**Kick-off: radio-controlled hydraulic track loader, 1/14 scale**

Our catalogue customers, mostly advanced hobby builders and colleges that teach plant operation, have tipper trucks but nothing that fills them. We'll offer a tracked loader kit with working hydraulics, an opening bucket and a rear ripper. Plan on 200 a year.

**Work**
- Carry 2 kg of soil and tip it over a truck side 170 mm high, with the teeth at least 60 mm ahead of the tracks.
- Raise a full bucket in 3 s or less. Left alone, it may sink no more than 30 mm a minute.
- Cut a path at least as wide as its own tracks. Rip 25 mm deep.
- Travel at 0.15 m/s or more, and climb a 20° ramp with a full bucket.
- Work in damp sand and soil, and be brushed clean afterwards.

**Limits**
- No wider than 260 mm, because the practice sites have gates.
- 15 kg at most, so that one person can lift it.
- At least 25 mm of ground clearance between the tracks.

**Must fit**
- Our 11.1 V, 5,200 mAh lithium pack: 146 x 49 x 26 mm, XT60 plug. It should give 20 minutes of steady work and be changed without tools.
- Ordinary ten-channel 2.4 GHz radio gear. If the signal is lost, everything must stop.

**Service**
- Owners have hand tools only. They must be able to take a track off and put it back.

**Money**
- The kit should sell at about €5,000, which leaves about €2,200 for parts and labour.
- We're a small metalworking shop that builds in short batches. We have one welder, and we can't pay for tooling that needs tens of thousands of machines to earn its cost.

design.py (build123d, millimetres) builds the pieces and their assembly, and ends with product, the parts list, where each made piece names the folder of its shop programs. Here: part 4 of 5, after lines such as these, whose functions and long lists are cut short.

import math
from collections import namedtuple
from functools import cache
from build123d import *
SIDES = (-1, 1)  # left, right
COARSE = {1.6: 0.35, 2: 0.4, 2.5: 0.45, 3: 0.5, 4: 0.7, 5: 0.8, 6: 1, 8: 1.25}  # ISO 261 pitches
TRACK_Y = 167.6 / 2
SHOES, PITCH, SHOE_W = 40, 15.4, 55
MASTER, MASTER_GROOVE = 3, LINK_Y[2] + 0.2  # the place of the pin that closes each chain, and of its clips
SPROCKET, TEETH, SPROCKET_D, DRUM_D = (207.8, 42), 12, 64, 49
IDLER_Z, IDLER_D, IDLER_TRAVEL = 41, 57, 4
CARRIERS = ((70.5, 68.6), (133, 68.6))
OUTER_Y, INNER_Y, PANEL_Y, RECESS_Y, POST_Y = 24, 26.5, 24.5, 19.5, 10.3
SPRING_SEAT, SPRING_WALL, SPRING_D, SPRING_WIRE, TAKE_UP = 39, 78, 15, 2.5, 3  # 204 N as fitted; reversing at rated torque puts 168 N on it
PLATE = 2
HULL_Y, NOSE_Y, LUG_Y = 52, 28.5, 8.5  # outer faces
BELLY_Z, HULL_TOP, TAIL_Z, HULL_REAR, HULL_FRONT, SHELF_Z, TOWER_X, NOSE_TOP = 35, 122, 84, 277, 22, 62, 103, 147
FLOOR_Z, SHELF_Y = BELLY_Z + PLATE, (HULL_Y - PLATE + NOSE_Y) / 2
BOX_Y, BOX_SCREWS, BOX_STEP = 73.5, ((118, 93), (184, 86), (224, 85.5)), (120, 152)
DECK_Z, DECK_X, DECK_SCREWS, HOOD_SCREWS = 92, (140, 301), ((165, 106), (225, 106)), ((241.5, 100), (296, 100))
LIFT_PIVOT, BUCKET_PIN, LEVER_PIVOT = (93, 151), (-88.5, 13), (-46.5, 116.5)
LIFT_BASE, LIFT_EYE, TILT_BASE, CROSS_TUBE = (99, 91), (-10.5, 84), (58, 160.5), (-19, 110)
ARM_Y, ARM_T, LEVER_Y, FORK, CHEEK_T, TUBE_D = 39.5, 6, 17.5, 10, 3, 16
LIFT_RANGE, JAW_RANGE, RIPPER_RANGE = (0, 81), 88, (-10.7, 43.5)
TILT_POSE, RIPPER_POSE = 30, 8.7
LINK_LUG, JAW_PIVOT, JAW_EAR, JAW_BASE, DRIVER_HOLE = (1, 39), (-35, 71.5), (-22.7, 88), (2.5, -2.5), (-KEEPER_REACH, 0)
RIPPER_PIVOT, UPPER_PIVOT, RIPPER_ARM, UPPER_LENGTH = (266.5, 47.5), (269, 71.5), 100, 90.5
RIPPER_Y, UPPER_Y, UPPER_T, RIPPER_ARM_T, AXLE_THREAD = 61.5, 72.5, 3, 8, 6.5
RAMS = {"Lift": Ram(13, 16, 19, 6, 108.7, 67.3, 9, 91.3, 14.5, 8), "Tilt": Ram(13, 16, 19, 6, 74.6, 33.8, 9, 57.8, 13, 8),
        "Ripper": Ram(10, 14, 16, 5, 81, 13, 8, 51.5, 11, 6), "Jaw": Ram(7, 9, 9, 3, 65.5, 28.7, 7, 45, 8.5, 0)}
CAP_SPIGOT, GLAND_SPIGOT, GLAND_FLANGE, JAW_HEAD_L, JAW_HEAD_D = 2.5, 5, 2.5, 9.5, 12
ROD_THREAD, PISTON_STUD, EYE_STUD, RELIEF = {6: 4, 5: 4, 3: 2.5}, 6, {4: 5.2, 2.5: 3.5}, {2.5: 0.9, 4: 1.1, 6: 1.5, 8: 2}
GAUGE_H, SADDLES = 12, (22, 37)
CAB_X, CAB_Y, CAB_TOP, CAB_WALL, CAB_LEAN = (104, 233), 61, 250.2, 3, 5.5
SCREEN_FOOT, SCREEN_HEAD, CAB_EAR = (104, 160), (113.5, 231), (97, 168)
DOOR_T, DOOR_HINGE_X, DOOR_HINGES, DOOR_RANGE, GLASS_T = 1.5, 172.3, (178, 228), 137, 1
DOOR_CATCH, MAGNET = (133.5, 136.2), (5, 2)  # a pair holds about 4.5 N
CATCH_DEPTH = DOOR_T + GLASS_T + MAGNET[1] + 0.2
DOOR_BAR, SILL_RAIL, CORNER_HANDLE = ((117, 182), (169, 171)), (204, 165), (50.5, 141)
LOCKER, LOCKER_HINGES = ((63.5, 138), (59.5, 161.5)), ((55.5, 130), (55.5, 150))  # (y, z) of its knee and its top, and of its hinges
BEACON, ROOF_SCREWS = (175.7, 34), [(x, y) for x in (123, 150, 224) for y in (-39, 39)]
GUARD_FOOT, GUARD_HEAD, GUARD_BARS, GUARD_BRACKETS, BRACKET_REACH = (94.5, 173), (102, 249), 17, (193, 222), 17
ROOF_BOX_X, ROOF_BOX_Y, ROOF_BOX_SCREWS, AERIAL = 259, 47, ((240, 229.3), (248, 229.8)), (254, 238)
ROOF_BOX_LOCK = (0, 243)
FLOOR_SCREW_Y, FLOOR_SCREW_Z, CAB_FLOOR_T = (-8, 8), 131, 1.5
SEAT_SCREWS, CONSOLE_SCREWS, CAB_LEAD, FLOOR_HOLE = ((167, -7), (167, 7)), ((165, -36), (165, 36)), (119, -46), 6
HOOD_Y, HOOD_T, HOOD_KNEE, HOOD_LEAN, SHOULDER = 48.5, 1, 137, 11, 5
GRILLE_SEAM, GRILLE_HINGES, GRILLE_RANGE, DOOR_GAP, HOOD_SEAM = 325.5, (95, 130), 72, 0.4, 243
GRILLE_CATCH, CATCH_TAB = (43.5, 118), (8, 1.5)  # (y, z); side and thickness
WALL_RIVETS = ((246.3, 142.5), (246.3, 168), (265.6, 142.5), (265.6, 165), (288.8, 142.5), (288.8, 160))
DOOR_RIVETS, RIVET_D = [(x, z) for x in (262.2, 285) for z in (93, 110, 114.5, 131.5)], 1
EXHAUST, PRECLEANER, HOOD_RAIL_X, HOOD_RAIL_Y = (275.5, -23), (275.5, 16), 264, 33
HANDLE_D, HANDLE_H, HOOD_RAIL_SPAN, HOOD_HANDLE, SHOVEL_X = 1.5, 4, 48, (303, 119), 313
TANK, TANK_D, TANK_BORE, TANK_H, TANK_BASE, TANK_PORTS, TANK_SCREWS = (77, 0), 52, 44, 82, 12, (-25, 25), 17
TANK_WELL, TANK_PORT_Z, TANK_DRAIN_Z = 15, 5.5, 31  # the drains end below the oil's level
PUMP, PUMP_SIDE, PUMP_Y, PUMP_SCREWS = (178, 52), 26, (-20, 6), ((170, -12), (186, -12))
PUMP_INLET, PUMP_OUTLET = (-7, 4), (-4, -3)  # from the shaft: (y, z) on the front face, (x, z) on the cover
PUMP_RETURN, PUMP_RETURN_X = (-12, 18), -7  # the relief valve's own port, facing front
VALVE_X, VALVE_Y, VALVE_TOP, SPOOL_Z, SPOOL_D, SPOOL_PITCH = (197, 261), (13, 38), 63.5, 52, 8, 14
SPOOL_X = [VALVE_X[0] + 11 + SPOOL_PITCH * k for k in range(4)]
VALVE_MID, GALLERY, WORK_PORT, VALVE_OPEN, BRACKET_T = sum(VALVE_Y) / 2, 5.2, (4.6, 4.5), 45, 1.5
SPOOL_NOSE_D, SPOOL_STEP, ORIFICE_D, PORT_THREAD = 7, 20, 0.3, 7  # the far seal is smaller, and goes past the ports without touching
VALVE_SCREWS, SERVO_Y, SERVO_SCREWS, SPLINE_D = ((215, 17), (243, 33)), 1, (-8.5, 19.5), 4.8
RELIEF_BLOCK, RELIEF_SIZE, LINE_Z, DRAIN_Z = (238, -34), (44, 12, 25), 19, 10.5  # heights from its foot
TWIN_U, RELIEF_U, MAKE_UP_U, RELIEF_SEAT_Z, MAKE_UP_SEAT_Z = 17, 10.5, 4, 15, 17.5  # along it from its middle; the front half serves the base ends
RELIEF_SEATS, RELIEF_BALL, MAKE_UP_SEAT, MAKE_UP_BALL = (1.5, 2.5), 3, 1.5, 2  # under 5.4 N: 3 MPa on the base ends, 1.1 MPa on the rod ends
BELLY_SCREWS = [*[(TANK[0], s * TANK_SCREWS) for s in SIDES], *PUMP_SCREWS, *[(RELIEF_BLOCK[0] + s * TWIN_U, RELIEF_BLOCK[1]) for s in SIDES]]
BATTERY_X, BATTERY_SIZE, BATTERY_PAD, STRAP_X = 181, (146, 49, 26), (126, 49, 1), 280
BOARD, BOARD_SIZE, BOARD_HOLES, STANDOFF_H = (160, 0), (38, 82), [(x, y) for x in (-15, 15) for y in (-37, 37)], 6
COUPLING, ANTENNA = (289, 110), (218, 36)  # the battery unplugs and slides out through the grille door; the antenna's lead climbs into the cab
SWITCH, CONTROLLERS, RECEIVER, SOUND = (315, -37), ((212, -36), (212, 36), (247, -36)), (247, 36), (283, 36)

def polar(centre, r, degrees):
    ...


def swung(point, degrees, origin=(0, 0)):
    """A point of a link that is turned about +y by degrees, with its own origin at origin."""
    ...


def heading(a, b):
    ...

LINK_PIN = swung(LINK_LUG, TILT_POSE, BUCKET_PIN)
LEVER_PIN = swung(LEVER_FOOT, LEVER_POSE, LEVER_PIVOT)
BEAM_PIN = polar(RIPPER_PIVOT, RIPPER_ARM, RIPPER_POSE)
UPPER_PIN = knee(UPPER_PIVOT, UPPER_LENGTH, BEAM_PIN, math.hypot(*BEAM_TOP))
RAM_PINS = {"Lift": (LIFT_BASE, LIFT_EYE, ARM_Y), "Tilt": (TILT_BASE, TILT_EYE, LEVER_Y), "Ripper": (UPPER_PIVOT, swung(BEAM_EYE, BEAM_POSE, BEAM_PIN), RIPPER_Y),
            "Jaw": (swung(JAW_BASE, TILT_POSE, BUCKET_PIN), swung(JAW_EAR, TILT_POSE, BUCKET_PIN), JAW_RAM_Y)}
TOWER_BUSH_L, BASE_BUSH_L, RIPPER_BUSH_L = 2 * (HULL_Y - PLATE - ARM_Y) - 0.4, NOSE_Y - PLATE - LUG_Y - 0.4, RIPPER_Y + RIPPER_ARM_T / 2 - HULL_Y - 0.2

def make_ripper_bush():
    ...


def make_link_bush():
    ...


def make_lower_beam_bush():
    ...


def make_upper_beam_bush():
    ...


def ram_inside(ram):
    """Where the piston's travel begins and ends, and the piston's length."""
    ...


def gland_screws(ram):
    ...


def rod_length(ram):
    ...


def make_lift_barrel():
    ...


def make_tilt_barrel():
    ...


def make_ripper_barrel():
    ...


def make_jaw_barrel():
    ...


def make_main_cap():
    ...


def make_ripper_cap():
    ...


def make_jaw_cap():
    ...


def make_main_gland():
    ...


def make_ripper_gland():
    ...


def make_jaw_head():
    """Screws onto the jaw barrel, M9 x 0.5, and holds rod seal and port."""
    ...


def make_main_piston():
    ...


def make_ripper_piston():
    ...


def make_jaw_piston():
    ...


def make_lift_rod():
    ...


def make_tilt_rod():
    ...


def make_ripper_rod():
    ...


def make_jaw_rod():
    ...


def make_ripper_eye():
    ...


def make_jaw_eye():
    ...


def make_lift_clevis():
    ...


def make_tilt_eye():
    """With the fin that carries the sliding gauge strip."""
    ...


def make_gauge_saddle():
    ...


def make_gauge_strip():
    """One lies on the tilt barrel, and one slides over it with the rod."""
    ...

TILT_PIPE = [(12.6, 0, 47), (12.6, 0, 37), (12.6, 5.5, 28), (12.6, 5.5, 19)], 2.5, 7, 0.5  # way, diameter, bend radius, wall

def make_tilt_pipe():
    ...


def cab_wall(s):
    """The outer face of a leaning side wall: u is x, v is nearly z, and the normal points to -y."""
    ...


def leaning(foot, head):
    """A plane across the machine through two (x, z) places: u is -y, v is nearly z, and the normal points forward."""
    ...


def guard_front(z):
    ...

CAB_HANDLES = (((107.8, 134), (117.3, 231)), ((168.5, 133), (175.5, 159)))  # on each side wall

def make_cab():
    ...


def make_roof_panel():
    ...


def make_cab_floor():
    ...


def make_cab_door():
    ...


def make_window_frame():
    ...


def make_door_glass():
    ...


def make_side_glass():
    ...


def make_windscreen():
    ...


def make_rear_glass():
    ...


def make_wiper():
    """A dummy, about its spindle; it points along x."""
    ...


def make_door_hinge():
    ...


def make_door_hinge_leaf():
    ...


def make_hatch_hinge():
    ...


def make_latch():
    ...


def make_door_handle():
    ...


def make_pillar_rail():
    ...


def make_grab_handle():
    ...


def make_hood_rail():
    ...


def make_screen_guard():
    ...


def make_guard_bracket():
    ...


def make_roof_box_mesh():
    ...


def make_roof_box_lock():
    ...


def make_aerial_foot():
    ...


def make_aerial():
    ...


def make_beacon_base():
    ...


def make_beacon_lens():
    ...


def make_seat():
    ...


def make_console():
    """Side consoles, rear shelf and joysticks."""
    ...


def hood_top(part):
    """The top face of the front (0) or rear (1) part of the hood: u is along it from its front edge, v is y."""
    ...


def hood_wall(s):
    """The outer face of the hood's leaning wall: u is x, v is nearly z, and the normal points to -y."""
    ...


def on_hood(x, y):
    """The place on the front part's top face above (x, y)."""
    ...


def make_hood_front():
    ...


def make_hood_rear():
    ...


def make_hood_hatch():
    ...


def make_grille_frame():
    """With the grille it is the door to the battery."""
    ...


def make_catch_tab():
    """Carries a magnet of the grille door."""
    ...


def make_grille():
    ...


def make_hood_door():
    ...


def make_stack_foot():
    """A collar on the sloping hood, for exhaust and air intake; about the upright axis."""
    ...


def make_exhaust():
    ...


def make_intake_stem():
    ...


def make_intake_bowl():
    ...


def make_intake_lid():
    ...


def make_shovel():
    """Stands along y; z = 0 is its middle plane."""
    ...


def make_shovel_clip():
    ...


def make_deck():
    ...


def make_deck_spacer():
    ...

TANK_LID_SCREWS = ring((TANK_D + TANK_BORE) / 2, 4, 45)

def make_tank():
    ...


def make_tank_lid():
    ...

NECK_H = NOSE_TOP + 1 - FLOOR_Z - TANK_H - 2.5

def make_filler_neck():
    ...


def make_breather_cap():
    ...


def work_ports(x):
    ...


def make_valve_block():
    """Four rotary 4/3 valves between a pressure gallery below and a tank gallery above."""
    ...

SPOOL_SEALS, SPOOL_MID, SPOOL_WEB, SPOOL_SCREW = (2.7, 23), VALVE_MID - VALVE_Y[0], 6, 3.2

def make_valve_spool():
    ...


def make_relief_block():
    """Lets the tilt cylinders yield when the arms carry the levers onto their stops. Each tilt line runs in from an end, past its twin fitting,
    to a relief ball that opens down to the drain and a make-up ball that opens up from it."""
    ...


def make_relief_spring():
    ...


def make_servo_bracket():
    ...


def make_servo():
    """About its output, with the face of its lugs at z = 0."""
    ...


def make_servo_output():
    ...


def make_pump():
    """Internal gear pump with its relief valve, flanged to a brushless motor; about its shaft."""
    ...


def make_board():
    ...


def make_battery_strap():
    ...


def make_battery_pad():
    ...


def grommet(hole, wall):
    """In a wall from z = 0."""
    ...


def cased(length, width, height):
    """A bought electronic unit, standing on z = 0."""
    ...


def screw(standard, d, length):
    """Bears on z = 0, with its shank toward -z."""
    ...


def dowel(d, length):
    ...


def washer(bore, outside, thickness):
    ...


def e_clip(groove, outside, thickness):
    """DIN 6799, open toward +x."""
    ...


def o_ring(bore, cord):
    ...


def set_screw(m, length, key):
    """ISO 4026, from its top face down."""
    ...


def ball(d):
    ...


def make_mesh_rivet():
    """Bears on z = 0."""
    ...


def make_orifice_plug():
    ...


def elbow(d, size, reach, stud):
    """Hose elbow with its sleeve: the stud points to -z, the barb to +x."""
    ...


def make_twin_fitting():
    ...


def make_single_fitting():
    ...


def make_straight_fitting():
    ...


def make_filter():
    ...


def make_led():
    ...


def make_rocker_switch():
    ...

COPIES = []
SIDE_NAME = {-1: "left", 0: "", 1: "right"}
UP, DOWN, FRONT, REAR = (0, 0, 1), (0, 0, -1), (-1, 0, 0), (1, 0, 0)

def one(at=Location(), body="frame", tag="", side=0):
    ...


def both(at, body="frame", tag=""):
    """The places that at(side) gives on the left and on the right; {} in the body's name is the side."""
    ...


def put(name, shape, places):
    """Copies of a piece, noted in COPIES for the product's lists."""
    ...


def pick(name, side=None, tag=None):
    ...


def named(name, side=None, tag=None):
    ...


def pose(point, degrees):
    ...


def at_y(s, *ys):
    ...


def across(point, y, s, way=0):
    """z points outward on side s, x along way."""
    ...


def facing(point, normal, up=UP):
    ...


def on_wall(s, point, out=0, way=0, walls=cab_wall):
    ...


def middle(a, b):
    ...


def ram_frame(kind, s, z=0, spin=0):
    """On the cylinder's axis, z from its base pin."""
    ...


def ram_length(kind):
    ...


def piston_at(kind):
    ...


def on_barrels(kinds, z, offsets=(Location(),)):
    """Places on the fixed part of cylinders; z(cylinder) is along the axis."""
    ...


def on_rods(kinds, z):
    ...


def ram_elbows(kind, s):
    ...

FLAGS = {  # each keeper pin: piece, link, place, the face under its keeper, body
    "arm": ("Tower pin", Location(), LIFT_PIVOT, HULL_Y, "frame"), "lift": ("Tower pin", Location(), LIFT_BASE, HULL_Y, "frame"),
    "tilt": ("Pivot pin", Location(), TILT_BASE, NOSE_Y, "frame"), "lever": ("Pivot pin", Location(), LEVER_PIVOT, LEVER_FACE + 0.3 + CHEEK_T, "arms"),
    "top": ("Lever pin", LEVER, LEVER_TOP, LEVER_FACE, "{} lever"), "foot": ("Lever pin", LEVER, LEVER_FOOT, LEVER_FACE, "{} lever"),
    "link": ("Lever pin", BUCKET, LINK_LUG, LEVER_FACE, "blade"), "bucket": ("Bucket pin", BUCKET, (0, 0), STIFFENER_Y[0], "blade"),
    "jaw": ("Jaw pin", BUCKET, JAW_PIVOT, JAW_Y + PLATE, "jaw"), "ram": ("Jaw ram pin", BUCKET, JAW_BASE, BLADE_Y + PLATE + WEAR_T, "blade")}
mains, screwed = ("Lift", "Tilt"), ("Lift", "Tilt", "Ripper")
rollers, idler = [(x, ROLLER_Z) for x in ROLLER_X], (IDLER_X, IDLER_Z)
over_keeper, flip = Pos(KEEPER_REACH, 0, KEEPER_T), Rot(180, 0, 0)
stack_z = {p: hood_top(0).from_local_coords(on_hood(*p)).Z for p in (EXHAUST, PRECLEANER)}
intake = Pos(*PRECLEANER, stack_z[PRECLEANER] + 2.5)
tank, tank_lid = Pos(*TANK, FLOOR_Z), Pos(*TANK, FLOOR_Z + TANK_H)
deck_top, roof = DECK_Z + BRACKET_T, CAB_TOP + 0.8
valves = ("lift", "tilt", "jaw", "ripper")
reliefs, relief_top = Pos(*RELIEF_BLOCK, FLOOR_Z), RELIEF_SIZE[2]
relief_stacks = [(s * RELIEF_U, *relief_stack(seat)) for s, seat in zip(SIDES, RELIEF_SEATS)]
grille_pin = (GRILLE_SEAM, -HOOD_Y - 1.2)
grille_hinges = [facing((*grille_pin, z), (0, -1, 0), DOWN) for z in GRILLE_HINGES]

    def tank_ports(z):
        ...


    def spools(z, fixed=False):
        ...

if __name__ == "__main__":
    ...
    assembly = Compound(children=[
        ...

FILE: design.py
        *put("Ripper bush", make_ripper_bush(), both(lambda s: across(RIPPER_PIVOT, HULL_Y + 0.2 + RIPPER_BUSH_L / 2, s) * flip, "ripper frame")),  # Ripper bush
        *put("Link bush", make_link_bush(), both(lambda s: across(LIFT_EYE, ARM_Y, s), "arms", "arm") + both(lambda s: [across(p, LEVER_Y, s) for p in (LEVER_PIN, LINK_PIN)], "{} link", "link")),  # Link bush
        *put("Lower beam bush", make_lower_beam_bush(), both(lambda s: across(BEAM_PIN, RIPPER_Y, s), "ripper frame")),  # Lower beam bush
        *put("Upper beam bush", make_upper_beam_bush(), both(lambda s: across(UPPER_PIN, RIPPER_Y, s), "{} upper link")),  # Upper beam bush
        # cylinders
        *put("Lift barrel", make_lift_barrel(), on_barrels(["Lift"], lambda r: 0)),  # Lift barrel
        *put("Tilt barrel", make_tilt_barrel(), on_barrels(["Tilt"], lambda r: 0)),  # Tilt barrel
        *put("Ripper barrel", make_ripper_barrel(), on_barrels(["Ripper"], lambda r: 0)),  # Ripper barrel
        *put("Jaw barrel", make_jaw_barrel(), on_barrels(["Jaw"], lambda r: 0)),  # Jaw barrel
        *put("Main cap", make_main_cap(), on_barrels(mains, lambda r: 0)),  # Main cap
        *put("Ripper cap", make_ripper_cap(), on_barrels(["Ripper"], lambda r: 0)),  # Ripper cap

        *put("Jaw cap", make_jaw_cap(), on_barrels(["Jaw"], lambda r: 0)),  # Jaw cap
        *put("Main gland", make_main_gland(), on_barrels(mains, lambda r: r.end)),  # Main gland
        *put("Ripper gland", make_ripper_gland(), on_barrels(["Ripper"], lambda r: r.end)),  # Ripper gland
        *put("Jaw head", make_jaw_head(), on_barrels(["Jaw"], lambda r: r.end)),  # Jaw head
        *put("Gland screw", screw("ISO4762", 1.6, 5), [p for k in screwed for p in on_barrels([k], lambda r: r.end + GLAND_FLANGE, [Pos(*q) for q in gland_screws(RAMS[k])])]),  # Gland screw
        *put("Main seal", o_ring(10, 1.5), on_barrels(mains, lambda r: r.end - 2.3) + on_rods(mains, lambda k: piston_at(k) + ram_inside(RAMS[k])[2] / 2)),  # Main seal
        *put("Ripper seal", o_ring(7, 1.5), on_barrels(["Ripper"], lambda r: r.end - 2.3) + on_rods(["Ripper"], lambda k: piston_at(k) + ram_inside(RAMS[k])[2] / 2)),  # Ripper seal
        *put("Jaw seal", o_ring(5, 1), on_rods(["Jaw"], lambda k: piston_at(k) + ram_inside(RAMS[k])[2] / 2)),  # Jaw seal
        *put("Main rod seal", o_ring(6, 1), on_barrels(mains, lambda r: r.end + 0.5)),  # Main rod seal
        *put("Ripper rod seal", o_ring(5, 1), on_barrels(["Ripper"], lambda r: r.end + 0.5)),  # Ripper rod seal
        *put("Jaw rod seal", o_ring(3, 1), on_barrels(["Jaw"], lambda r: r.end + JAW_HEAD_L - 2)),  # Jaw rod seal
        *put("Main piston", make_main_piston(), on_rods(mains, piston_at)),  # Main piston
        *put("Ripper piston", make_ripper_piston(), on_rods(["Ripper"], piston_at)),  # Ripper piston
        *put("Jaw piston", make_jaw_piston(), on_rods(["Jaw"], piston_at)),  # Jaw piston
        *put("Lift rod", make_lift_rod(), on_rods(["Lift"], lambda k: piston_at(k) + ram_inside(RAMS[k])[2])),  # Lift rod
        *put("Tilt rod", make_tilt_rod(), on_rods(["Tilt"], lambda k: piston_at(k) + ram_inside(RAMS[k])[2])),  # Tilt rod
        *put("Ripper rod", make_ripper_rod(), on_rods(["Ripper"], lambda k: piston_at(k) + ram_inside(RAMS[k])[2])),  # Ripper rod
        *put("Jaw rod", make_jaw_rod(), on_rods(["Jaw"], lambda k: piston_at(k) + ram_inside(RAMS[k])[2])),  # Jaw rod
        *put("Lift clevis", make_lift_clevis(), on_rods(["Lift"], ram_length)),  # Lift clevis
        *put("Tilt eye", make_tilt_eye(), on_rods(["Tilt"], ram_length)),  # Tilt eye
        *put("Ripper eye", make_ripper_eye(), on_rods(["Ripper"], ram_length)),  # Ripper eye
        *put("Jaw eye", make_jaw_eye(), on_rods(["Jaw"], ram_length)),  # Jaw eye
        *put("Hose elbow", elbow(3, 4.6, 7, 2), [p for k in RAMS for p in both(lambda s: ram_elbows(k, s), "{} " + k.lower() + " barrel", k)]
             + one([reliefs * Location(Plane((s * RELIEF_SIZE[0] / 2, 0, LINE_Z), UP, (s, 0, 0))) for s in SIDES], tag="relief")),  # Hose elbow
        *put("Tilt pipe", make_tilt_pipe(), on_barrels(["Tilt"], lambda r: 0)),  # Tilt pipe
        *put("Pipe union", washer(2.6, 3.8, 7), on_barrels(["Tilt"], lambda r: -5, [Pos(*TILT_PIPE[0][-1])])),  # Pipe union
        *put("Gauge saddle", make_gauge_saddle(), both(lambda s: [ram_frame("Tilt", s, z) for z in SADDLES], "{} tilt barrel")),  # Gauge saddle
        *put("Gauge strip", make_gauge_strip(), both(lambda s: ram_frame("Tilt", s, 7) * Pos(GAUGE_H, 0, 0), "{} tilt barrel", "barrel")
             + both(lambda s: ram_frame("Tilt", s, ram_length("Tilt") - 57.5) * Pos(GAUGE_H + 1.3, 0, 0), "{} tilt rod", "rod")),  # Gauge strip
        # tank, pump and valves
        *put("Tank", make_tank(), one(tank)),  # Tank
        *put("Tank lid", make_tank_lid(), one(tank_lid)),  # Tank lid
        *put("Lid seal", o_ring(41, 1.5), one(tank_lid * Pos(0, 0, -2.4))),  # Lid seal
        *put("Lid screw", screw("ISO4762", 2, 6), one([tank_lid * Pos(*p, 2.5) for p in TANK_LID_SCREWS])),  # Lid screw
        *put("Filler neck", make_filler_neck(), one(tank_lid * Pos(0, 0, 2.5))),  # Filler neck
        *put("Breather cap", make_breather_cap(), one(tank_lid * Pos(0, 0, 2.5 + NECK_H))),  # Breather cap
        *put("Filter", make_filter(), one(tank * Pos(*polar((0, 0), TANK_WELL, TANK_PORTS[1]), TANK_BASE))),  # Filter
        *put("Pump", make_pump(), one(pose(PUMP, 0))),  # Pump
        *put("Straight fitting", make_straight_fitting(), one(tank_ports(TANK_PORT_Z), tag="tank")
             + one([facing((PUMP[0] - PUMP_SIDE / 2, PUMP_INLET[0], PUMP[1] + PUMP_INLET[1]), FRONT), facing((PUMP[0] + PUMP_OUTLET[0], PUMP_Y[1], PUMP[1] + PUMP_OUTLET[1]), (0, 1, 0))], tag="pump")
             + one([facing((VALVE_X[0], VALVE_MID, SPOOL_Z + s * GALLERY), FRONT) for s in SIDES], tag="valve")
             + one(tank_ports(TANK_DRAIN_Z), tag="tank") + one(facing((PUMP[0] + PUMP_RETURN_X, PUMP_RETURN[0], PUMP[1] + PUMP_RETURN[1]), FRONT), tag="pump")
             + one(reliefs * facing((-RELIEF_SIZE[0] / 2, 0, DRAIN_Z), FRONT), tag="relief")),  # Straight fitting
        *put("Valve block", make_valve_block(), one()),  # Valve block
        *put("Gallery plug", set_screw(5, 4, 2.5), one([facing((VALVE_X[1], VALVE_MID, SPOOL_Z + s * GALLERY), REAR) for s in SIDES])),  # Gallery plug
        *put("Orifice plug", make_orifice_plug(), one([Pos(*p, VALVE_TOP - 3.5) for x in SPOOL_X[2:] for p in work_ports(x)])),  # Orifice plug
        *put("Twin fitting", make_twin_fitting(), one([Pos(*p, VALVE_TOP) for x, v in zip(SPOOL_X, valves) if v != "tilt" for p in work_ports(x)], tag="valve")
             + one([reliefs * Pos(s * TWIN_U, 0, relief_top) for s in SIDES], tag="relief")),  # Twin fitting
        *put("Single fitting", make_single_fitting(), one([Pos(*p, VALVE_TOP) for p in work_ports(SPOOL_X[1])])),  # Single fitting
        *put("Relief block", make_relief_block(), one(reliefs)),  # Relief block
        *put("Relief ball", ball(RELIEF_BALL), one([reliefs * Pos(u, 0, z) for u, z, _ in relief_stacks])),  # Relief ball
        *put("Relief spring", make_relief_spring(), one([reliefs * Pos(u, 0, z) for u, _, z in relief_stacks])),  # Relief spring
        *put("Relief screw", set_screw(5, 4, 2.5), one([reliefs * Pos(u, 0, z - 4) * flip for u, _, z in relief_stacks])),  # Relief screw
        *put("Make-up ball", ball(MAKE_UP_BALL), one([reliefs * Pos(s * MAKE_UP_U, 0, MAKE_UP_SEAT_Z + math.sqrt(MAKE_UP_BALL**2 - MAKE_UP_SEAT**2) / 2) for s in SIDES])),  # Make-up ball
        *put("Make-up plug", set_screw(3, 5, 1.5), one([reliefs * Pos(s * MAKE_UP_U, 0, relief_top) for s in SIDES])),  # Make-up plug
        *put("Valve spool", make_valve_spool(), spools(VALVE_Y[0])),  # Valve spool
        *put("Spool seal", o_ring(6, 1), spools(VALVE_Y[0] + SPOOL_SEALS[0])),  # Spool seal
        *put("Spool nose seal", o_ring(5, 1), spools(VALVE_Y[0] + SPOOL_SEALS[1])),  # Spool nose seal
        *put("Spool clip", e_clip(6, 12, 0.7), [p._replace(at=p.at * Rot(0, 0, 90)) for p in spools(VALVE_Y[1] + 0.22)]),  # Spool clip
        *put("Servo bracket", make_servo_bracket(), one()),  # Servo bracket
        *put("Servo", make_servo(), spools(SERVO_Y, True)),  # Servo
        *put("Servo output", make_servo_output(), spools(SERVO_Y)),  # Servo output
        *put("Spool screw", set_screw(2, 3, 0.9), [p._replace(at=p.at * Rot(90, 0, 0) * Pos(0, 0, SPLINE_D / 2 + 3)) for p in spools(VALVE_Y[0] - SPOOL_SCREW)]),  # Spool screw
        *put("Servo screw", screw("ISO4762", 2, 4), one([across((x, SPOOL_Z + z), 2 - SERVO_Y, -1) for x in SPOOL_X for z in SERVO_SCREWS])),  # Servo screw
        *put("Belly screw", screw("ISO7380", 3, 6), one([Pos(*p, BELLY_Z) * flip for p in BELLY_SCREWS])),  # Belly screw
        *put("Valve screw", screw("ISO7380", 3, 8), one([Pos(*p, BELLY_Z) * flip for p in VALVE_SCREWS])),  # Valve screw
        # electrics
        *put("Deck", make_deck(), one()),  # Deck
        *put("Deck spacer", make_deck_spacer(), both(lambda s: [across(p, HOOD_Y - HOOD_T, s) for p in DECK_SCREWS])),  # Deck spacer
        *put("Deck screw", screw("ISO7380", 2.5, 6), both(lambda s: [across(p, HULL_Y, s) for p in DECK_SCREWS])),  # Deck screw
        *put("Standoff", washer(2.5, 4.2, STANDOFF_H), one([Pos(BOARD[0] + x, BOARD[1] + y, DECK_Z) for x, y in BOARD_HOLES])),  # Standoff
        *put("Board", make_board(), one(Pos(*BOARD, DECK_Z + STANDOFF_H))),  # Board
        *put("Board screw", screw("ISO4762", 2.5, 5), one([Pos(BOARD[0] + x, BOARD[1] + y, DECK_Z + STANDOFF_H + 1.6) for x, y in BOARD_HOLES])),  # Board screw
        *put("Battery pad", make_battery_pad(), one(Pos(BATTERY_X, 0, deck_top))),  # Battery pad
        *put("Battery", cased(*BATTERY_SIZE), one(Pos(BATTERY_X + BATTERY_SIZE[0] / 2, 0, deck_top + BATTERY_PAD[2]))),  # Battery
        *put("Battery connector", cased(24, 16, 8), one(facing((COUPLING[0], BRACKET_T + HOOD_T - HOOD_Y, COUPLING[1]), (0, 1, 0)))),  # Battery connector
        *put("Battery strap", make_battery_strap(), one(Pos(STRAP_X, 0, deck_top))),  # Battery strap
        *put("Speed controller", cased(30, 17, 8), one([Pos(x, y, deck_top) for x, y in CONTROLLERS])),  # Speed controller
        *put("Receiver", cased(30, 17, 11), one(Pos(*RECEIVER, deck_top))),  # Receiver
        *put("Sound unit", cased(30, 17, 20), one(Pos(*SOUND, deck_top))),  # Sound unit
        *put("Main switch", make_rocker_switch(), one(Pos(*SWITCH, TAIL_Z - PLATE) * flip)),  # Main switch
        # cab
        *put("Cab", make_cab(), one()),  # Cab
        *put("Cab screw", screw("ISO7380", 2.5, 5), both(lambda s: across(CAB_EAR, HULL_Y + 3, s))),  # Cab screw
        *put("Cab floor", make_cab_floor(), one()),  # Cab floor
        *put("Floor grommet", grommet(FLOOR_HOLE, CAB_FLOOR_T), one([Pos(*p, HULL_TOP) for p in (CAB_LEAD, ANTENNA)])),  # Floor grommet
        *put("Floor screw", screw("ISO7045", 2, 5), one([facing((x, y, FLOOR_SCREW_Z), way) for x, way in zip(CAB_X, (FRONT, REAR)) for y in FLOOR_SCREW_Y])),  # Floor screw
        *put("Seat", make_seat(), one()),  # Seat
        *put("Console", make_console(), one()),  # Console
        *put("Seat screw", screw("TAPPING", 2.2, 6.5), one([Pos(*p, HULL_TOP) * flip for p in (*SEAT_SCREWS, *CONSOLE_SCREWS)])),  # Seat screw
        *put("Roof panel", make_roof_panel(), one(Pos(0, 0, CAB_TOP))),  # Roof panel
        *put("Roof screw", screw("ISO7045", 1.6, 3), one([Pos(*p, roof) for p in ROOF_SCREWS])),  # Roof screw
        *put("Beacon base", make_beacon_base(), both(lambda s: Pos(BEACON[0], s * BEACON[1], roof))),  # Beacon base
        *put("Beacon LED", make_led(), both(lambda s: Pos(BEACON[0], s * BEACON[1], roof + 3.5))),  # Beacon LED
        *put("Beacon lens", make_beacon_lens(), both(lambda s: Pos(BEACON[0], s * BEACON[1], roof + 3.5))),  # Beacon lens
        *put("Work lamp", cased(22, 12, 6), both(lambda s: facing((SCREEN_HEAD[0], s * 32, 239), FRONT))),  # Work lamp
        *put("Windscreen", make_windscreen(), one(leaning(SCREEN_FOOT, SCREEN_HEAD).location * Pos(0, 0, -GLASS_T / 2))),  # Windscreen
        *put("Rear glass", make_rear_glass(), one(Plane.YZ.offset(CAB_X[1] - GLASS_T / 2).location)),  # Rear glass
        *put("Side glass", make_side_glass(), both(lambda s: cab_wall(s).location * Pos(0, 0, s * GLASS_T / 2))),  # Side glass
        *put("Window frame", make_window_frame(), both(lambda s: cab_wall(s).location * Pos(0, 0, -s * 0.4))),  # Window frame
        *put("Cab door", make_cab_door(), both(lambda s: cab_wall(s).location * Pos(0, 0, s * DOOR_T / 2), "{} door")),  # Cab door
        *put("Door glass", make_door_glass(), both(lambda s: cab_wall(s).location * Pos(0, 0, s * (DOOR_T + GLASS_T / 2)), "{} door")),  # Door glass
        *put("Door magnet", dowel(*MAGNET), both(lambda s: on_wall(s, DOOR_CATCH, -DOOR_T - GLASS_T - MAGNET[1]), "{} door", "cab")
             + one(facing((GRILLE_SEAM + MAGNET[1], *GRILLE_CATCH), FRONT), "grille door", "grille")),  # Door magnet
        *put("Catch magnet", dowel(*MAGNET), both(lambda s: on_wall(s, DOOR_CATCH, -CATCH_DEPTH - MAGNET[1]), tag="cab")
             + one(facing((GRILLE_SEAM - MAGNET[1], *GRILLE_CATCH), REAR), tag="grille")),  # Catch magnet
        *put("Door handle", make_door_handle(), both(lambda s: on_wall(s, (123, 168), -DOOR_T), "{} door")),  # Door handle
        *put("Door hinge", make_door_hinge(), both(lambda s: [on_wall(s, (DOOR_HINGE_X, v), 1.2) for v in DOOR_HINGES], tag="cab") + one(grille_hinges, tag="grille")),  # Door hinge
        *put("Door hinge leaf", make_door_hinge_leaf(), both(lambda s: [on_wall(s, (DOOR_HINGE_X, v), 1.2) for v in DOOR_HINGES], "{} door", "cab")
             + one(grille_hinges, "grille door", "grille")),  # Door hinge leaf
        *put("Wiper", make_wiper(), one(leaning(SCREEN_FOOT, SCREEN_HEAD).location * Pos(-4, 171) * Rot(0, 0, 65), tag="front") + one(facing((CAB_X[1], 10, 193), REAR) * Rot(0, 0, 185), tag="rear")),  # Wiper
        *put("Pillar rail", make_pillar_rail(), both(lambda s: on_wall(s, middle(*CAB_HANDLES[0]), 0, heading(*CAB_HANDLES[0])))),  # Pillar rail
        *put("Grab handle", make_grab_handle(), both(lambda s: on_wall(s, middle(*CAB_HANDLES[1]), 0, heading(*CAB_HANDLES[1])), tag="cab")
             + both(lambda s: facing((CAB_X[1], s * CORNER_HANDLE[0], CORNER_HANDLE[1]), REAR) * Rot(0, 0, 90), tag="cab")
             + both(lambda s: across(HOOD_HANDLE, HOOD_Y, s, 90), tag="hood")),  # Grab handle
        *put("Screen guard", make_screen_guard(), one(leaning(GUARD_FOOT, GUARD_HEAD).location)),  # Screen guard
        *put("Guard bracket", make_guard_bracket(), both(lambda s: [on_wall(s, (guard_front(z), z), 0.5) for z in GUARD_BRACKETS])),  # Guard bracket
        *put("Bracket screw", screw("ISO7045", 1.6, 3), both(lambda s: [on_wall(s, (guard_front(z) + BRACKET_REACH, z), 1) for z in GUARD_BRACKETS])),  # Bracket screw
        *put("Roof box mesh", make_roof_box_mesh(), one()),  # Roof box mesh
        *put("Mesh screw", screw("ISO7045", 1.6, 3), both(lambda s: [across(p, ROOF_BOX_Y + 0.8, s) for p in ROOF_BOX_SCREWS])),  # Mesh screw
        *put("Roof box lock", make_roof_box_lock(), one(facing((ROOF_BOX_X + 0.8, *ROOF_BOX_LOCK), REAR))),  # Roof box lock
        *put("Aerial foot", make_aerial_foot(), one(across(AERIAL, ROOF_BOX_Y + 0.8, 1))),  # Aerial foot
        *put("Aerial", make_aerial(), one(Pos(AERIAL[0], ROOF_BOX_Y + 4.5, AERIAL[1]))),  # Aerial
        *put("Latch", make_latch(), both(lambda s: across((182, 130.5), LOCKER[0][0], s), tag="cab") + both(lambda s: across((161.5, 116), BOX_Y, s), tag="box")
             + one(across((184.5, 113.5), BOX_Y, -1), tag="box", side=-1) + both(lambda s: across((254.5, 113), HOOD_Y + 0.8, s), tag="hood")),  # Latch
        # hood
        *put("Hood front", make_hood_front(), one()),  # Hood front
        *put("Hood rear", make_hood_rear(), one()),  # Hood rear
        *put("Hood hatch", make_hood_hatch(), one(hood_top(1).location * Pos(12, 0))),  # Hood hatch
        *put("Grille frame", make_grille_frame(), one(body="grille door")),  # Grille frame
        *put("Grille", make_grille(), one(body="grille door")),  # Grille
        *put("Catch tab", make_catch_tab(), [p for s, body in zip(SIDES, ("frame", "grille door")) for p in one(Pos(GRILLE_SEAM + s * (MAGNET[1] + CATCH_TAB[1] / 2), *GRILLE_CATCH), body)]),  # Catch tab
        *put("Mesh rivet", make_mesh_rivet(), both(lambda s: [on_wall(s, p, walls=hood_wall) for p in WALL_RIVETS], tag="wall")
             + both(lambda s: [across(p, HOOD_Y + 0.8, s) for p in DOOR_RIVETS], tag="door")),  # Mesh rivet
        *put("Hood door", make_hood_door(), both(lambda s: at_y(s, HOOD_Y + 0.4))),  # Hood door
        *put("Hood screw", screw("ISO7045", 2, 3), both(lambda s: [across(p, HOOD_Y, s) for p in HOOD_SCREWS])),  # Hood screw
        *put("Hatch hinge", make_hatch_hinge(), both(lambda s: [across((289.5, z), HOOD_Y + 0.8, s) for z in (92, 129)], tag="door")
             + both(lambda s: [facing((CAB_X[1], s * y, z), REAR) for y, z in LOCKER_HINGES], tag="cab") + one([across((223, z), BOX_Y, -1) for z in (106.5, 115.5)], tag="box", side=-1)),  # Hatch hinge
        *put("Hood rail", make_hood_rail(), both(lambda s: hood_top(0).location * Pos(*on_hood(HOOD_RAIL_X, s * HOOD_RAIL_Y)), tag="hood") + both(lambda s: on_wall(s, SILL_RAIL), tag="cab")),  # Hood rail
        *put("Stack foot", make_stack_foot(), one([Pos(*p, z) for p, z in stack_z.items()])),  # Stack foot
        *put("Exhaust", make_exhaust(), one(Pos(*EXHAUST, stack_z[EXHAUST] + 2.5))),  # Exhaust
        *put("Intake stem", make_intake_stem(), one(intake)),  # Intake stem
        *put("Intake bowl", make_intake_bowl(), one(intake * Pos(0, 0, 19.5))),  # Intake bowl
        *put("Intake lid", make_intake_lid(), one(intake * Pos(0, 0, 41.5))),  # Intake lid
        *put("Intake screw", screw("ISO4762", 3, 8), one(intake * Pos(0, 0, 44.5))),  # Intake screw
        *put("Shovel", make_shovel(), one(facing((SHOVEL_X, HOOD_Y + 1.55, 87), (0, 1, 0)))),  # Shovel
        *put("Shovel clip", make_shovel_clip(), one([facing((SHOVEL_X, HOOD_Y, z), (0, 1, 0)) for z in (110, 133)])),  # Shovel clip
    ])

    # What each piece is made of
    MADE = {
        ("stainless steel 304", "stainless steel"): """Belly, Hull side, Nose side, Nose cover, Tilt lug, Shelf, Tail plate, Cross member, Cylinder shield, Sprocket guard, Pivot cap, Idler yoke,
            Track shoe, Lift arm, Cross tube, Lever lug, Lever stop, Arm boss, Arm rail, Rail post, Hose clip, Pointer, Step, Lever cheek, Lever core, Tilt link, Blade, Blade side, Blade wear plate, Jaw boss, Arm rib,
            Link rib, Jaw rib, Blade stiffener, Spill rail, Spill frame, Slat, Middle slat, Short slat, End slat, Jaw floor, Jaw side, Jaw wear plate, Ripper arm, Ripper web, Left upper link,
            Right upper link, Ripper beam, Beam cap, Ripper cheek, Cheek boss, Cheek back, Shank pocket, Ripper shank, Tower pin, Pivot pin, Lever pin, Bucket pin, Jaw pin, Jaw ram pin, Keeper,
            Lift clevis, Gauge saddle, Gauge strip, Servo bracket, Deck, Deck spacer, Cab floor, Roof panel, Window frame, Cab door, Pillar rail, Grab handle, Screen guard, Guard bracket,
            Aerial foot, Aerial, Hood front, Hood rear, Hood hatch, Grille frame, Grille, Catch tab, Hood door, Hood rail, Stack foot, Exhaust""",
        ("stainless steel 304", "dark grey paint"): "Roof box mesh, Wiper",
        ("stainless steel 304", "blackened steel"): "Roller cap, Shovel clip",
        ("alloy steel 42CrMo4", "blackened steel"): "Tooth adapter, Left corner cutter, Right corner cutter, Output shaft",
        ("alloy steel 42CrMo4", "nickel"): "Shovel",
        ("stainless steel 303", "stainless steel"): """Master pin, Track roller, Carrier roller, Idler, Sprocket, Jaw ear pin, Lower axle, Upper axle, Lift eye pin, Ripper pin,
            Lift rod, Tilt rod, Ripper rod, Jaw rod, Valve spool, Roof box lock""",
        ("spring steel", "blackened steel"): "Idler spring",
        ("stainless steel 304", "steel"): "Relief spring",
        ("aluminium A356", "aluminium"): "Left side box, Right side box, Left inner frame, Right inner frame, Left outer frame, Right outer frame, Cab",
        ("aluminium 6061-T6", "aluminium"): "Idler cover, Grease cap, Spindle, Filler neck",
        ("aluminium 6061-T6", "black paint"): "Hub cover, Jaw head, Tank, Tank lid, Beacon base, Intake stem, Intake lid",
        ("brass C360", "brass"): "Main gland, Ripper gland, Main piston, Ripper piston, Jaw piston, Lift barrel, Tilt barrel, Ripper barrel, Main cap, Ripper cap, Valve block, Relief block, Breather cap",
        ("brass C360", "nickel"): "Jaw barrel, Jaw cap, Carrier axle, Ripper eye, Jaw eye",
        ("brass CC754S", "nickel"): "Tilt eye",
        ("brass C260", "brass"): "Tilt pipe",
        ("brass CC754S", "brass"): "Tooth, Ripper tip",
        ("phosphor bronze", "bronze"): """Tower bush, Lift base bush, Base bush, Ripper base bush, Jaw bush, Lever bush, Arm bush, Ripper bush, Link bush, Lower beam bush, Upper beam bush,
            Idler bush, Upper bush, Jaw pivot bush""",
        ("PA12", "black plastic"): "Seat, Console",
        ("resin", "black plastic"): "Latch, Door handle",
        ("resin", "grey plastic"): "Sensor cover",
        ("acrylic", "clear"): "Windscreen, Rear glass, Side glass, Door glass, Intake bowl",
        ("acrylic", "#f5a000 plastic"): "Beacon lens",
        ("FR4", "green plastic"): "Board"}
    pieces = {name: {"folder": name.lower().replace(" ", "_"), "material": material, "finish": finish}
              for (material, finish), names in MADE.items() for name in map(str.strip, names.split(","))}
    STANDARD = {
        "ISO4762 M1.6x3": "Cover screw", "ISO4762 M1.6x4": "Cap screw", "ISO4762 M1.6x5": "Gland screw", "ISO4762 M1.6x8": "Hub screw", "ISO4762 M2x4": "Servo screw", "ISO4762 M2x5": "Guard screw",
        "ISO4762 M2x6": "Lid screw", "ISO4762 M2.5x5": "Board screw", "ISO4762 M2.5x25": "Spindle screw", "ISO4762 M3x5": "Mount screw", "ISO4762 M3x8": "Intake screw", "ISO4762 M3x10": "Tail screw", "ISO4762 M3x30": "Low frame bolt", "ISO4762 M3x35": "Frame bolt",
        "ISO4762 M4x50": "Tension screw", "ISO7380 M2.5x5": "Ear screw, Cab screw", "ISO7380 M2.5x6": "Deck screw", "ISO7380 M3x5": "Tie screw", "ISO7380 M3x6": "Axle screw, Belly screw", "ISO7380 M3x8": "Valve screw",
        "ISO7380 M3x12": "Shank screw", "ISO7045 M1.6x3": "Roof screw, Bracket screw, Mesh screw, Trim screw", "ISO7045 M1.6x5": "Tooth screw", "ISO7045 M1.6x6": "Tip screw",
        "ISO7045 M2x3": "Shield screw, Keeper screw, Hood screw", "ISO7045 M2x4": "Box screw, Long keeper screw", "ISO7045 M2x5": "Floor screw, Adapter screw", "ISO7045 M2x6": "Cutter screw",
        "ISO7045 M2x8": "Arm screw", "TAPPING 2.2x6.5": "Seat screw", "ISO4026 M2x3": "Spool screw", "ISO4026 M3x5": "Make-up plug", "ISO4026 M5x4": "Gallery plug, Relief screw",
        "BALL 2": "Make-up ball", "BALL 3": "Relief ball", "ISO2338 3x6": "Hub dowel", "ISO2338 3x16": "Track pin", "ISO2338 3x28": "Roller axle", "ISO2338 5x26": "Idler axle",
        "DIN6799 1.9": "Master clip", "DIN6799 2.3": "Ear clip", "DIN6799 4": "Pin clip", "DIN6799 6": "Shaft clip, Spool clip", "BEARING 688": "Bearing outer ring, Bearing inner ring", "STANDOFF M2.5x6": "Standoff",
        "ORING 10x1.5": "Main seal", "ORING 7x1.5": "Ripper seal", "ORING 41x1.5": "Lid seal", "ORING 6x1": "Main rod seal, Spool seal", "ORING 5x1": "Jaw seal, Ripper rod seal, Spool nose seal", "ORING 3x1": "Jaw rod seal",
        "MAGNET 5x2": "Door magnet, Catch magnet", "LED 3": "Beacon LED", "SWITCH rocker": "Main switch"}
    pieces |= {name: {"bought": size, **({"finish": "stainless steel"} if name.endswith("screw") else {})} for size, names in STANDARD.items() for name in names.split(", ")}

    def thread(d, a, b, male=False, pitch=None):
        return {"male": male, "d": d, "pitch": pitch or COARSE[d], "from": list(a), "to": list(b)}

    def axial_thread(d, z0, z1, male=False, pitch=None):
        return thread(d, (0, 0, z0), (0, 0, z1), male, pitch)

    def unit(what, finish, material, grams, *threads):
        return {"bought": what, "finish": finish, "material": material, "grams": grams, **({"threads": list(threads)} if threads else {})}

    gearmotor = "right-angle geared motor, brushless 2445, 11.1 V 35 W, 150:1, 60 rpm, 2.5 N m, hollow 6 mm D output"
    servo, hinge = "metal-gear micro servo 23 x 12 x 27, 5 V 0.4 A, 0.3 N m", "miniature butt hinge 8 x 10, nickel-plated brass"
    pump_foot = FLOOR_Z - PUMP[1]
    pieces |= {
        "Track motor": unit(gearmotor, "dark grey paint", "mild steel S235", 215), "Track motor output": unit(gearmotor, "steel", "steel C45", 6),
        "Servo": unit(servo, "black plastic", "aluminium 6061-T6", 19), "Servo output": unit(servo, "brass", "brass C360", 1),
        "Pump": unit("hydraulic gear pump 0.5 L/min with relief valve set to 2 MPa (3 MPa at most), its own M5 return port, and brushless motor 11.1 V 45 W", "dark grey paint", "mild steel S235", 165,
                     *[thread(3, (x - PUMP[0], y, pump_foot), (x - PUMP[0], y, pump_foot + 6)) for x, y in PUMP_SCREWS],
                     thread(5, (PUMP_RETURN_X, *PUMP_RETURN), (PUMP_RETURN_X + 6, *PUMP_RETURN)),
                     thread(5, (-PUMP_SIDE / 2, *PUMP_INLET), (6 - PUMP_SIDE / 2, *PUMP_INLET)), thread(5, (PUMP_OUTLET[0], PUMP_Y[1], PUMP_OUTLET[1]), (PUMP_OUTLET[0], PUMP_Y[1] - 6, PUMP_OUTLET[1]))),
        "Hose elbow": unit("M3 hydraulic elbow with sleeve, for 2.5 mm hose", "brass", "brass C360", 1.2, axial_thread(3, 0, -2, True)),
        "Twin fitting": unit("M3 hydraulic twin fitting with sleeves, for two 2.5 mm hoses", "brass", "brass C360", 2, axial_thread(3, 0, -3, True)),
        "Single fitting": unit("M3 hydraulic fitting with sleeve, for 2.5 mm hose", "brass", "brass C360", 0.9, axial_thread(3, 0, -3, True)),
        "Orifice plug": unit("M3 x 3 set-screw orifice, 0.3 mm", "brass", "brass C360", 0.12, axial_thread(3, 0, -3, True)),
        "Mesh rivet": unit("miniature round-head rivet 1 x 1.5", "stainless steel", "stainless steel 304", 0.02),
        "Straight fitting": unit("M5 hydraulic fitting with sleeve, for 4 mm hose", "brass", "brass C360", 2.2, axial_thread(5, 0, -4, True)),
        "Pipe union": unit("solder-on union with sleeve, 2.5 mm pipe to 2.5 mm hose", "brass", "brass C360", 0.4),
        "Filter": unit("M5 sintered bronze return filter", "bronze", "sintered bronze", 5, axial_thread(5, 0, -3, True)),
        "Axle washer": unit("ISO 7093 large washer M3", "stainless steel", "stainless steel 304", 0.35),
        "Battery": unit("lithium polymer battery 3S 11.1 V 5200 mAh with protection board, thermistor and XT60 plug", "#2a4fa0 plastic", "ABS", 385),
        "Battery pad": unit("self-adhesive foam pad 1 mm", "black foam", "foam", 1),
        "Hull grommet": unit("rubber grommet 4 x 7, for 2 mm sheet", "black rubber", "rubber", 0.2), "Frame grommet": unit("rubber grommet 4 x 7, for 2.5 mm sheet", "black rubber", "rubber", 0.2),
        "Hose grommet": unit("rubber grommet 7 x 10, for 2 mm sheet", "black rubber", "rubber", 0.3),
        "Rib grommet": unit("rubber grommet 5 x 8, for 3 mm sheet", "black rubber", "rubber", 0.2), "Floor grommet": unit("rubber grommet 3 x 6, for 1.5 mm sheet", "black rubber", "rubber", 0.1),
        "Battery connector": unit("XT60 plug and socket, mated", "#e8c020 plastic", "PA6", 7),
        "Battery strap": unit("hook-and-loop battery strap 16 mm", "black fabric", "fabric", 3),
        "Speed controller": unit("brushless speed controller 30 A 2-4S, reversing, with low-voltage cut-off", "#b02020 plastic", "ABS", 14),
        "Receiver": unit("2.4 GHz 10-channel receiver 5 V with fail-safe and a 200 mm coaxial antenna", "black plastic", "ABS", 9),
        "Sound unit": unit("engine sound module 5 V 2 W with loudspeaker", "black plastic", "ABS", 16),
        "Work lamp": unit("LED work lamp 22 x 12, 5 V 40 mA", "black plastic", "ABS", 2),
        "Door hinge": unit(hinge, "nickel", "brass C260", 0.4), "Door hinge leaf": unit(hinge, "nickel", "brass C260", 0.3),
        "Hatch hinge": unit("miniature butt hinge 8 x 7, nickel-plated brass", "nickel", "brass C260", 0.5)}

    # Threads between made pieces
    for kind, ram in RAMS.items():
        m, size = ROD_THREAD[ram.rod], "Main" if kind in mains else kind
        pieces[f"{kind} rod"]["threads"] = [axial_thread(m, 0, -PISTON_STUD, True), axial_thread(m, rod_length(ram), rod_length(ram) + EYE_STUD[m], True)]
        pieces[f"{size} piston"]["threads"] = [axial_thread(m, 0, ram_inside(ram)[2])]
        pieces["Lift clevis" if kind == "Lift" else f"{kind} eye"]["threads"] = [axial_thread(m, -ram.eye, EYE_STUD[m] + 0.5 - ram.eye)]
    for name, threads in {"Jaw barrel": [axial_thread(9, RAMS["Jaw"].end, RAMS["Jaw"].end - 4, True, 0.5)], "Jaw head": [axial_thread(9, -4, 0, pitch=0.5)],
                          "Carrier axle": [axial_thread(4, -POST_Y, -POST_Y - 5, True)], "Tank lid": [axial_thread(8, 2.5, -5)], "Breather cap": [axial_thread(6, 0, -5, True)],
                          "Filler neck": [axial_thread(8, 0, -6, True), axial_thread(6, NECK_H, NECK_H - 7)],
                          **{f"{side} inner frame": [thread(4, (x, s * POST_Y, z), (x, s * (POST_Y + 6), z)) for x, z in CARRIERS] for side, s in (("Left", 1), ("Right", -1))}}.items():
        pieces[name]["threads"] = threads

    bodies = {"frame": ["Belly-1"]}
    for c in COPIES:
        if c.body != "frame":
            bodies.setdefault(c.body, []).append(c.label)

    def sided(name, s):
        """The copies of a piece on one side, or the handed piece of that side."""
        return named(name, s) or named(f"{SIDE_NAME[s].title()} {name.lower()}")

    def join(how, name, host, tag=None, host_tag=None):
        """Each copy of a piece to every copy of its host on the same side, or in the middle."""
        return [[c.label, h, how] for c in pick(name, tag=tag) for h in named(host, c.side or None, host_tag) or sided(host, c.side) or named(host, 0)]

    def pairs(how, firsts, seconds):
        return [[a, b, how] for a, b in zip(firsts, seconds, strict=True)]

    def chain_joins(s):
        """Each pin is pressed into one shoe and turns in the one before; the master pin turns in both."""
        pins, shoes = named("Track pin", s), named("Track shoe", s)
        pins[MASTER:MASTER] = named("Master pin", s)
        return [j for k, pin in enumerate(pins) for j in ([pin, shoes[k], "linked" if k == MASTER else "press"], [pin, shoes[k - 1], "linked"])]

    SLATS = ("Slat", "Middle slat", "Short slat", "End slat")
    SIZE = {kind: "Main" if kind in mains else kind for kind in RAMS}
    BASE_BUSH = {"Lift": "Lift base bush", "Tilt": "Base bush", "Ripper": "Ripper base bush", "Jaw": "Jaw bush"}
    joins = [
        # TIG welds; the cross members are welded from inside the hull
        *[j for a, b in (("Hull side", "Belly"), ("Nose side", "Belly"), ("Nose cover", "Nose side"), ("Tilt lug", "Nose cover"), ("Shelf", "Hull side"), ("Shelf", "Nose side"), ("Tail plate", "Belly"),
                         ("Cross member", "Hull side"), ("Lift arm", "Cross tube"), ("Lever lug", "Cross tube"), ("Lever stop", "Cross tube"), ("Arm boss", "Lift arm"), ("Arm rail", "Lift arm"), ("Pointer", "Lift arm"),
                         ("Lever cheek", "Lever core"), ("Blade side", "Blade"), ("Blade wear plate", "Blade side"), ("Jaw boss", "Blade side"), ("Arm rib", "Blade"), ("Link rib", "Blade"),
                         ("Jaw rib", "Blade"), ("Blade stiffener", "Blade"), ("Spill rail", "Blade"), ("Spill frame", "Spill rail"), ("Jaw side", "Jaw floor"), ("Jaw wear plate", "Jaw side"),
                         ("Ripper arm", "Ripper web"), ("Beam cap", "Ripper beam"), ("Ripper cheek", "Ripper beam"), ("Cheek back", "Ripper cheek"), ("Shank pocket", "Ripper beam"),
                         ("Hood rear", "Hood front"), ("Hood hatch", "Hood rear"), ("Grille", "Grille frame"), ("Hood door", "Hood front"), ("Guard bracket", "Screen guard"), ("Deck spacer", "Deck")) for j in join("weld", a, b)],
        *pairs("weld", named("Cheek boss"), named("Ripper cheek")[1::2]), *pairs("weld", named("Catch tab"), ["Hood rear-1", "Grille frame-1"]),
        *join("weld", "Step", "Lift arm", "arm"), *join("weld", "Step", "Ripper arm", "lower"), *join("weld", "Step", "Upper link", "upper"),

        *[j for tag, (pin, *_) in FLAGS.items() for j in join("weld", pin, "Keeper", tag, tag)],
        *[j for slat_name in SLATS for host in ("Spill rail", "Spill frame") for j in join("weld", slat_name, host)], *join("weld", "Hose clip", "Lift arm", "welded"),
        # soft silver solder; stacks, side hatches and their hinges are dummies
        *[j for kind in RAMS for j in join("solder", f"{kind} barrel", f"{SIZE[kind]} cap", host_tag=kind)],
        *join("solder", "Gauge saddle", "Tilt barrel"), *join("solder", "Gauge strip", "Gauge saddle", "barrel"), *join("solder", "Gauge strip", "Tilt eye", "rod"),
        *pairs("solder", named("Tilt pipe"), named("Hose elbow", tag="Tilt")[1::2]), *join("solder", "Pipe union", "Tilt pipe"),
        *join("solder", "Stack foot", "Hood front"), *join("solder", "Hood rail", "Hood front", "hood"), *join("solder", "Grab handle", "Hood rear", "hood"), ["Exhaust-1", "Stack foot-1", "solder"],
        *join("solder", "Hatch hinge", "Hood door", "door"), *join("solder", "Door hinge", "Hood rear", "grille"), *join("solder", "Door hinge leaf", "Grille frame", "grille"),
        *join("solder", "Mesh rivet", "Hood front", "wall"), *join("solder", "Mesh rivet", "Hood door", "door"),
        *join("solder", "Roof box lock", "Roof box mesh"), *join("solder", "Aerial foot", "Roof box mesh"), *join("solder", "Aerial", "Aerial foot"),
        # press fits; the stand-offs are the hardened kind for stainless sheet
        *[j for s in SIDES for j in chain_joins(s)],
        *join("press", "Roller axle", "Inner frame"), *pairs("press", named("Roller cap"), named("Roller axle")), *join("press", "Grease cap", "Outer frame"),
        *join("press", "Idler bush", "Idler"), *join("press", "Idler axle", "Idler yoke"), *join("press", "Bearing outer ring", "Spindle"), *join("press", "Bearing inner ring", "Output shaft"),
        *join("press", "Tower bush", "Lift arm"), *join("press", "Arm bush", "Lift arm"), *join("press", "Lever bush", "Lever cheek"), *join("press", "Ripper bush", "Ripper arm"),
        *join("press", "Jaw pivot bush", "Blade side"), *join("press", "Upper bush", "Upper link"), *join("press", "Lower beam bush", "Ripper arm"), *join("press", "Upper beam bush", "Upper link"),
        *join("press", "Link bush", "Lift arm", "arm"), *join("press", "Link bush", "Tilt link", "link"), *join("press", "Hub dowel", "Output shaft"),
        *[j for kind in RAMS for j in join("press", BASE_BUSH[kind], f"{SIZE[kind]} cap", kind, kind)],
        *join("press", "Standoff", "Deck"), *join("snap", "Main switch", "Tail plate"),
        *[j for a, b in (("Windscreen", "Cab"), ("Rear glass", "Cab"), ("Side glass", "Cab"), ("Window frame", "Cab"), ("Door glass", "Cab door"), ("Door handle", "Door glass"),
                         ("Pillar rail", "Cab"), ("Work lamp", "Cab"), ("Beacon base", "Cab"), ("Beacon LED", "Beacon base"), ("Beacon lens", "Beacon base"),
                         ("Sensor cover", "Hull side"), ("Shovel clip", "Hood rear"), ("Shovel", "Shovel clip"), ("Speed controller", "Deck"), ("Receiver", "Deck"), ("Sound unit", "Deck"), ("Battery pad", "Deck"),
                         ("Battery connector", "Deck")) for j in join("glue", a, b)],
        *[j for a, b in (("Door hinge", "Cab"), ("Door hinge leaf", "Cab door"), ("Door magnet", "Door glass"), ("Catch magnet", "Console"), ("Grab handle", "Cab"), ("Hood rail", "Cab"), ("Latch", "Cab"),
                         ("Hatch hinge", "Cab")) for j in join("glue", a, b, "cab")],
        *pairs("glue", named("Wiper"), ["Windscreen-1", "Rear glass-1"]), *pairs("glue", named("Catch magnet", tag="grille") + named("Door magnet", tag="grille"), named("Catch tab")),
        *join("glue", "Latch", "Side box", "box"), *join("glue", "Latch", "Hood door", "hood"),
        *join("glue", "Hatch hinge", "Side box", "box"), ["Intake stem-1", "Stack foot-2", "glue"], ["Battery strap-1", "Battery-1", "tie"], ["Battery strap-1", "Deck-1", "tie"]]

    # Joints. Positive turns lift the arms, roll the bucket back, open the jaw, raise the ripper and drive forward.
    def xyz(point, y=0):
        return [point[0], y, point[1]]

    def hinge_joint(name, on, moves, point, y=0, way=1, **more):
        return {"name": name, "type": "hinge", "on": on, "moves": moves, "at": xyz(point, y), "axis": [0, way, 0], **more}

    def loop(a, b, point, y):
        return {"between": [a, b], "at": xyz(point, y), "axis": [0, 1, 0]}

    # The bucket's hinge has no range of its own: the tilt cylinders' stroke or the lever stops (TILT_STOPS) end it, depending on the arms' height
    joints = [hinge_joint("lift", "frame", "arms", LIFT_PIVOT, range=LIFT_RANGE, after={"tilt cylinder": 0}), hinge_joint("bucket", "arms", "blade", BUCKET_PIN),
              hinge_joint("jaw", "blade", "jaw", swung(JAW_PIVOT, TILT_POSE, BUCKET_PIN), range=[0, JAW_RANGE]),
              hinge_joint("ripper", "frame", "ripper frame", RIPPER_PIVOT, way=-1, range=[round(a - RIPPER_POSE, 1) for a in RIPPER_RANGE]), hinge_joint("beam", "ripper frame", "beam", BEAM_PIN)]
    AFTER = {"Lift": {"after": {"tilt cylinder": 0}}, "Tilt": {"after": {"lift cylinder": 40}}}  # a centred valve keeps its cylinders' length
    loops, stops, springs = [], [], []
    for s in SIDES:
        side = SIDE_NAME[s]
        joints += [hinge_joint(f"{side} track", "frame", f"{side} sprocket", SPROCKET, s * TRACK_Y, -1),
                   {"name": f"{side} recoil", "type": "slide", "on": "frame", "moves": f"{side} yoke", "at": xyz(idler, s * TRACK_Y), "axis": REAR, "range": [0, IDLER_TRAVEL]},
                   hinge_joint(f"{side} idler", f"{side} yoke", f"{side} idler", idler, s * TRACK_Y, -1),
                   *[hinge_joint(f"{side} {kind} {k}", "frame", f"{side} {kind} {k}", p, s * TRACK_Y, -1) for kind, points in (("roller", rollers), ("carrier", CARRIERS)) for k, p in enumerate(points, 1)],
                   hinge_joint(f"{side} lever", "arms", f"{side} lever", LEVER_PIVOT, s * LEVER_Y), hinge_joint(f"{side} link", f"{side} lever", f"{side} link", LEVER_PIN, s * LEVER_Y),
                   hinge_joint(f"{side} upper link", "frame", f"{side} upper link", UPPER_PIVOT, s * UPPER_Y),
                   {"name": f"{side} door", "type": "hinge", "on": "frame", "moves": f"{side} door", "at": on_wall(s, (DOOR_HINGE_X, DOOR_HINGES[0]), 1.2).position, "axis": cab_wall(s).y_dir * -s,
                    "range": [0, DOOR_RANGE], "holds_by": "hand"}]  # open it swings freely; shut, two magnets hold it with about 180 N mm
        loops += [loop(f"{side} link", "blade", LINK_PIN, s * LEVER_Y), loop(f"{side} upper link", "beam", UPPER_PIN, s * RIPPER_Y)]
        for kind, on, to in (("Lift", "frame", "arms"), ("Tilt", "frame", f"{side} lever"), ("Jaw", "blade", "jaw"), ("Ripper", "frame", "beam")):
            (base, eye, y), name = RAM_PINS[kind], f"{side} {kind.lower()}"
            slide = {"name": f"{name} rod", "type": "slide", "on": f"{name} barrel", "moves": f"{name} rod", "at": xyz(eye, s * y), "axis": xyz(polar((0, 0), 1, heading(base, eye)))}
            if s < 0:  # one valve works both cylinders of a pair; the left one carries the pair's name and force
                slide |= {"name": f"{kind.lower()} cylinder", "range": [round(RAMS[kind].shut + d - ram_length(kind), 2) for d in (0, RAMS[kind].stroke)], **AFTER.get(kind, {})}
            joints += [hinge_joint(f"{name} barrel", on, f"{name} barrel", base, s * y), slide]
            loops.append(loop(f"{name} rod", to, eye, s * y))
        # The chain holds the idler. As its pins wear the spring takes up TAKE_UP more, until the tension screw's head seats; the range starts at the chain as drawn
        foremost = min(pick("Track shoe", s), key=lambda c: (c.at * Pos(PITCH / 2, 0, 0)).position.X)
        stops += [{"joint": f"{side} recoil", "at": 0, "between": [*named("Idler", s), foremost.label]},
                  {"joint": f"{side} recoil", "at": IDLER_TRAVEL, "between": [*named("Idler yoke", s), *sided("Outer frame", s)]}]
        springs.append({"copy": named("Idler spring", s)[0], "from": [f"{side} yoke", [SPRING_SEAT, s * TRACK_Y, IDLER_Z]], "to": ["frame", [SPRING_WALL, s * TRACK_Y, IDLER_Z]]})
    joints.append({"name": "grille door", "type": "hinge", "on": "frame", "moves": "grille door", "at": [*grille_pin, GRILLE_HINGES[0]], "axis": DOWN, "range": [0, GRILLE_RANGE], "holds_by": "hand"})
    joints += [hinge_joint(f"{v} valve", "frame", f"{v} spool", (x, SPOOL_Z), VALVE_MID, -1, range=[-VALVE_OPEN, VALVE_OPEN]) for x, v in zip(SPOOL_X, valves)]  # positive: oil to the cylinders' base

    def cylinder_drive(kind, annulus=False):
        """A pair of cylinders at 2 MPa (peak 3 MPa) and 0.5 L/min. Jaw and ripper rise as their rods go in, through an orifice in each line (Cd 0.65, oil of 870 kg/m3).
        The tilt cylinders roll back with this force; they dump, with the load's help, at the 1.1 MPa of their rod-end relief (230 N).
        There is no brake: a centred valve locks the oil in"""
        full = 2 * math.pi / 4 * RAMS[kind].bore**2
        area = full - annulus * 2 * math.pi / 4 * RAMS[kind].rod**2
        flow = 0.65 * math.pi / 4 * ORIFICE_D**2 * 1000 * math.sqrt(2 * 2e6 / 870 / (1 + (full / area)**3)) if annulus else 0.5e6 / 60
        return {"joint": f"{kind.lower()} cylinder", "by": [f"{kind} barrel-1", named(f"{SIZE[kind]} piston", -1, kind)[0]], "rated": round(2 * area), "peak": round(3 * area),
                "speed": round(flow / area), "brake": True}

    drives = [cylinder_drive("Lift"), cylinder_drive("Tilt"), cylinder_drive("Jaw", True), cylinder_drive("Ripper", True),
              *[{"joint": f"{SIDE_NAME[s]} track", "by": [*named("Track motor", s), *named("Track motor output", s)], "rated": 2.5, "peak": 5, "speed": 360} for s in SIDES],
              *[{"joint": f"{v} valve", "by": [*named("Servo", tag=v), *named("Servo output", tag=v)], "rated": 0.15, "peak": 0.3, "speed": 450} for v in valves]]

    # Order of assembly
    def step(labels, way=None, travel=0, **more):
        return {"put": labels, **({"from": list(way), "travel": travel} if way else {}), **more}

    def axial(name, side=None, tag=None, way=UP, travel=12):
        """Copies that come in along their own axis; one step for each direction."""
        steps = {}
        for c in pick(name, side, tag):
            steps.setdefault(turned_way(c.at, way), []).append(c.label)
        return [step(labels, direction, travel) for direction, labels in steps.items()]

    def turned_way(frame, way):
        return tuple(round(v, 5) for v in (frame * Pos(*way)).position - frame.position)

    def group(name, steps, way, travel, **more):
        return [{"group": name, "steps": steps}, step([f"@{name}"], way, travel, **more)]

    def outward(labels, travel=15, way=1):
        return [step(mine, (0, way * s, 0), travel) for s in SIDES if (mine := [c.label for c in COPIES if c.label in labels and c.side == s])]

    def keeper_pin(tag, travel=28):
        pin, screws = FLAGS[tag][0], "Long keeper screw" if tag == "ram" else "Keeper screw"
        return [x for s in SIDES for x in group(f"{SIDE_NAME[s]} {tag} pin", [step(named(pin, s, tag)), step(named("Keeper", s, tag), (0, s, 0), 4)], (0, s, 0), travel)] + axial(screws, tag=tag, travel=5)
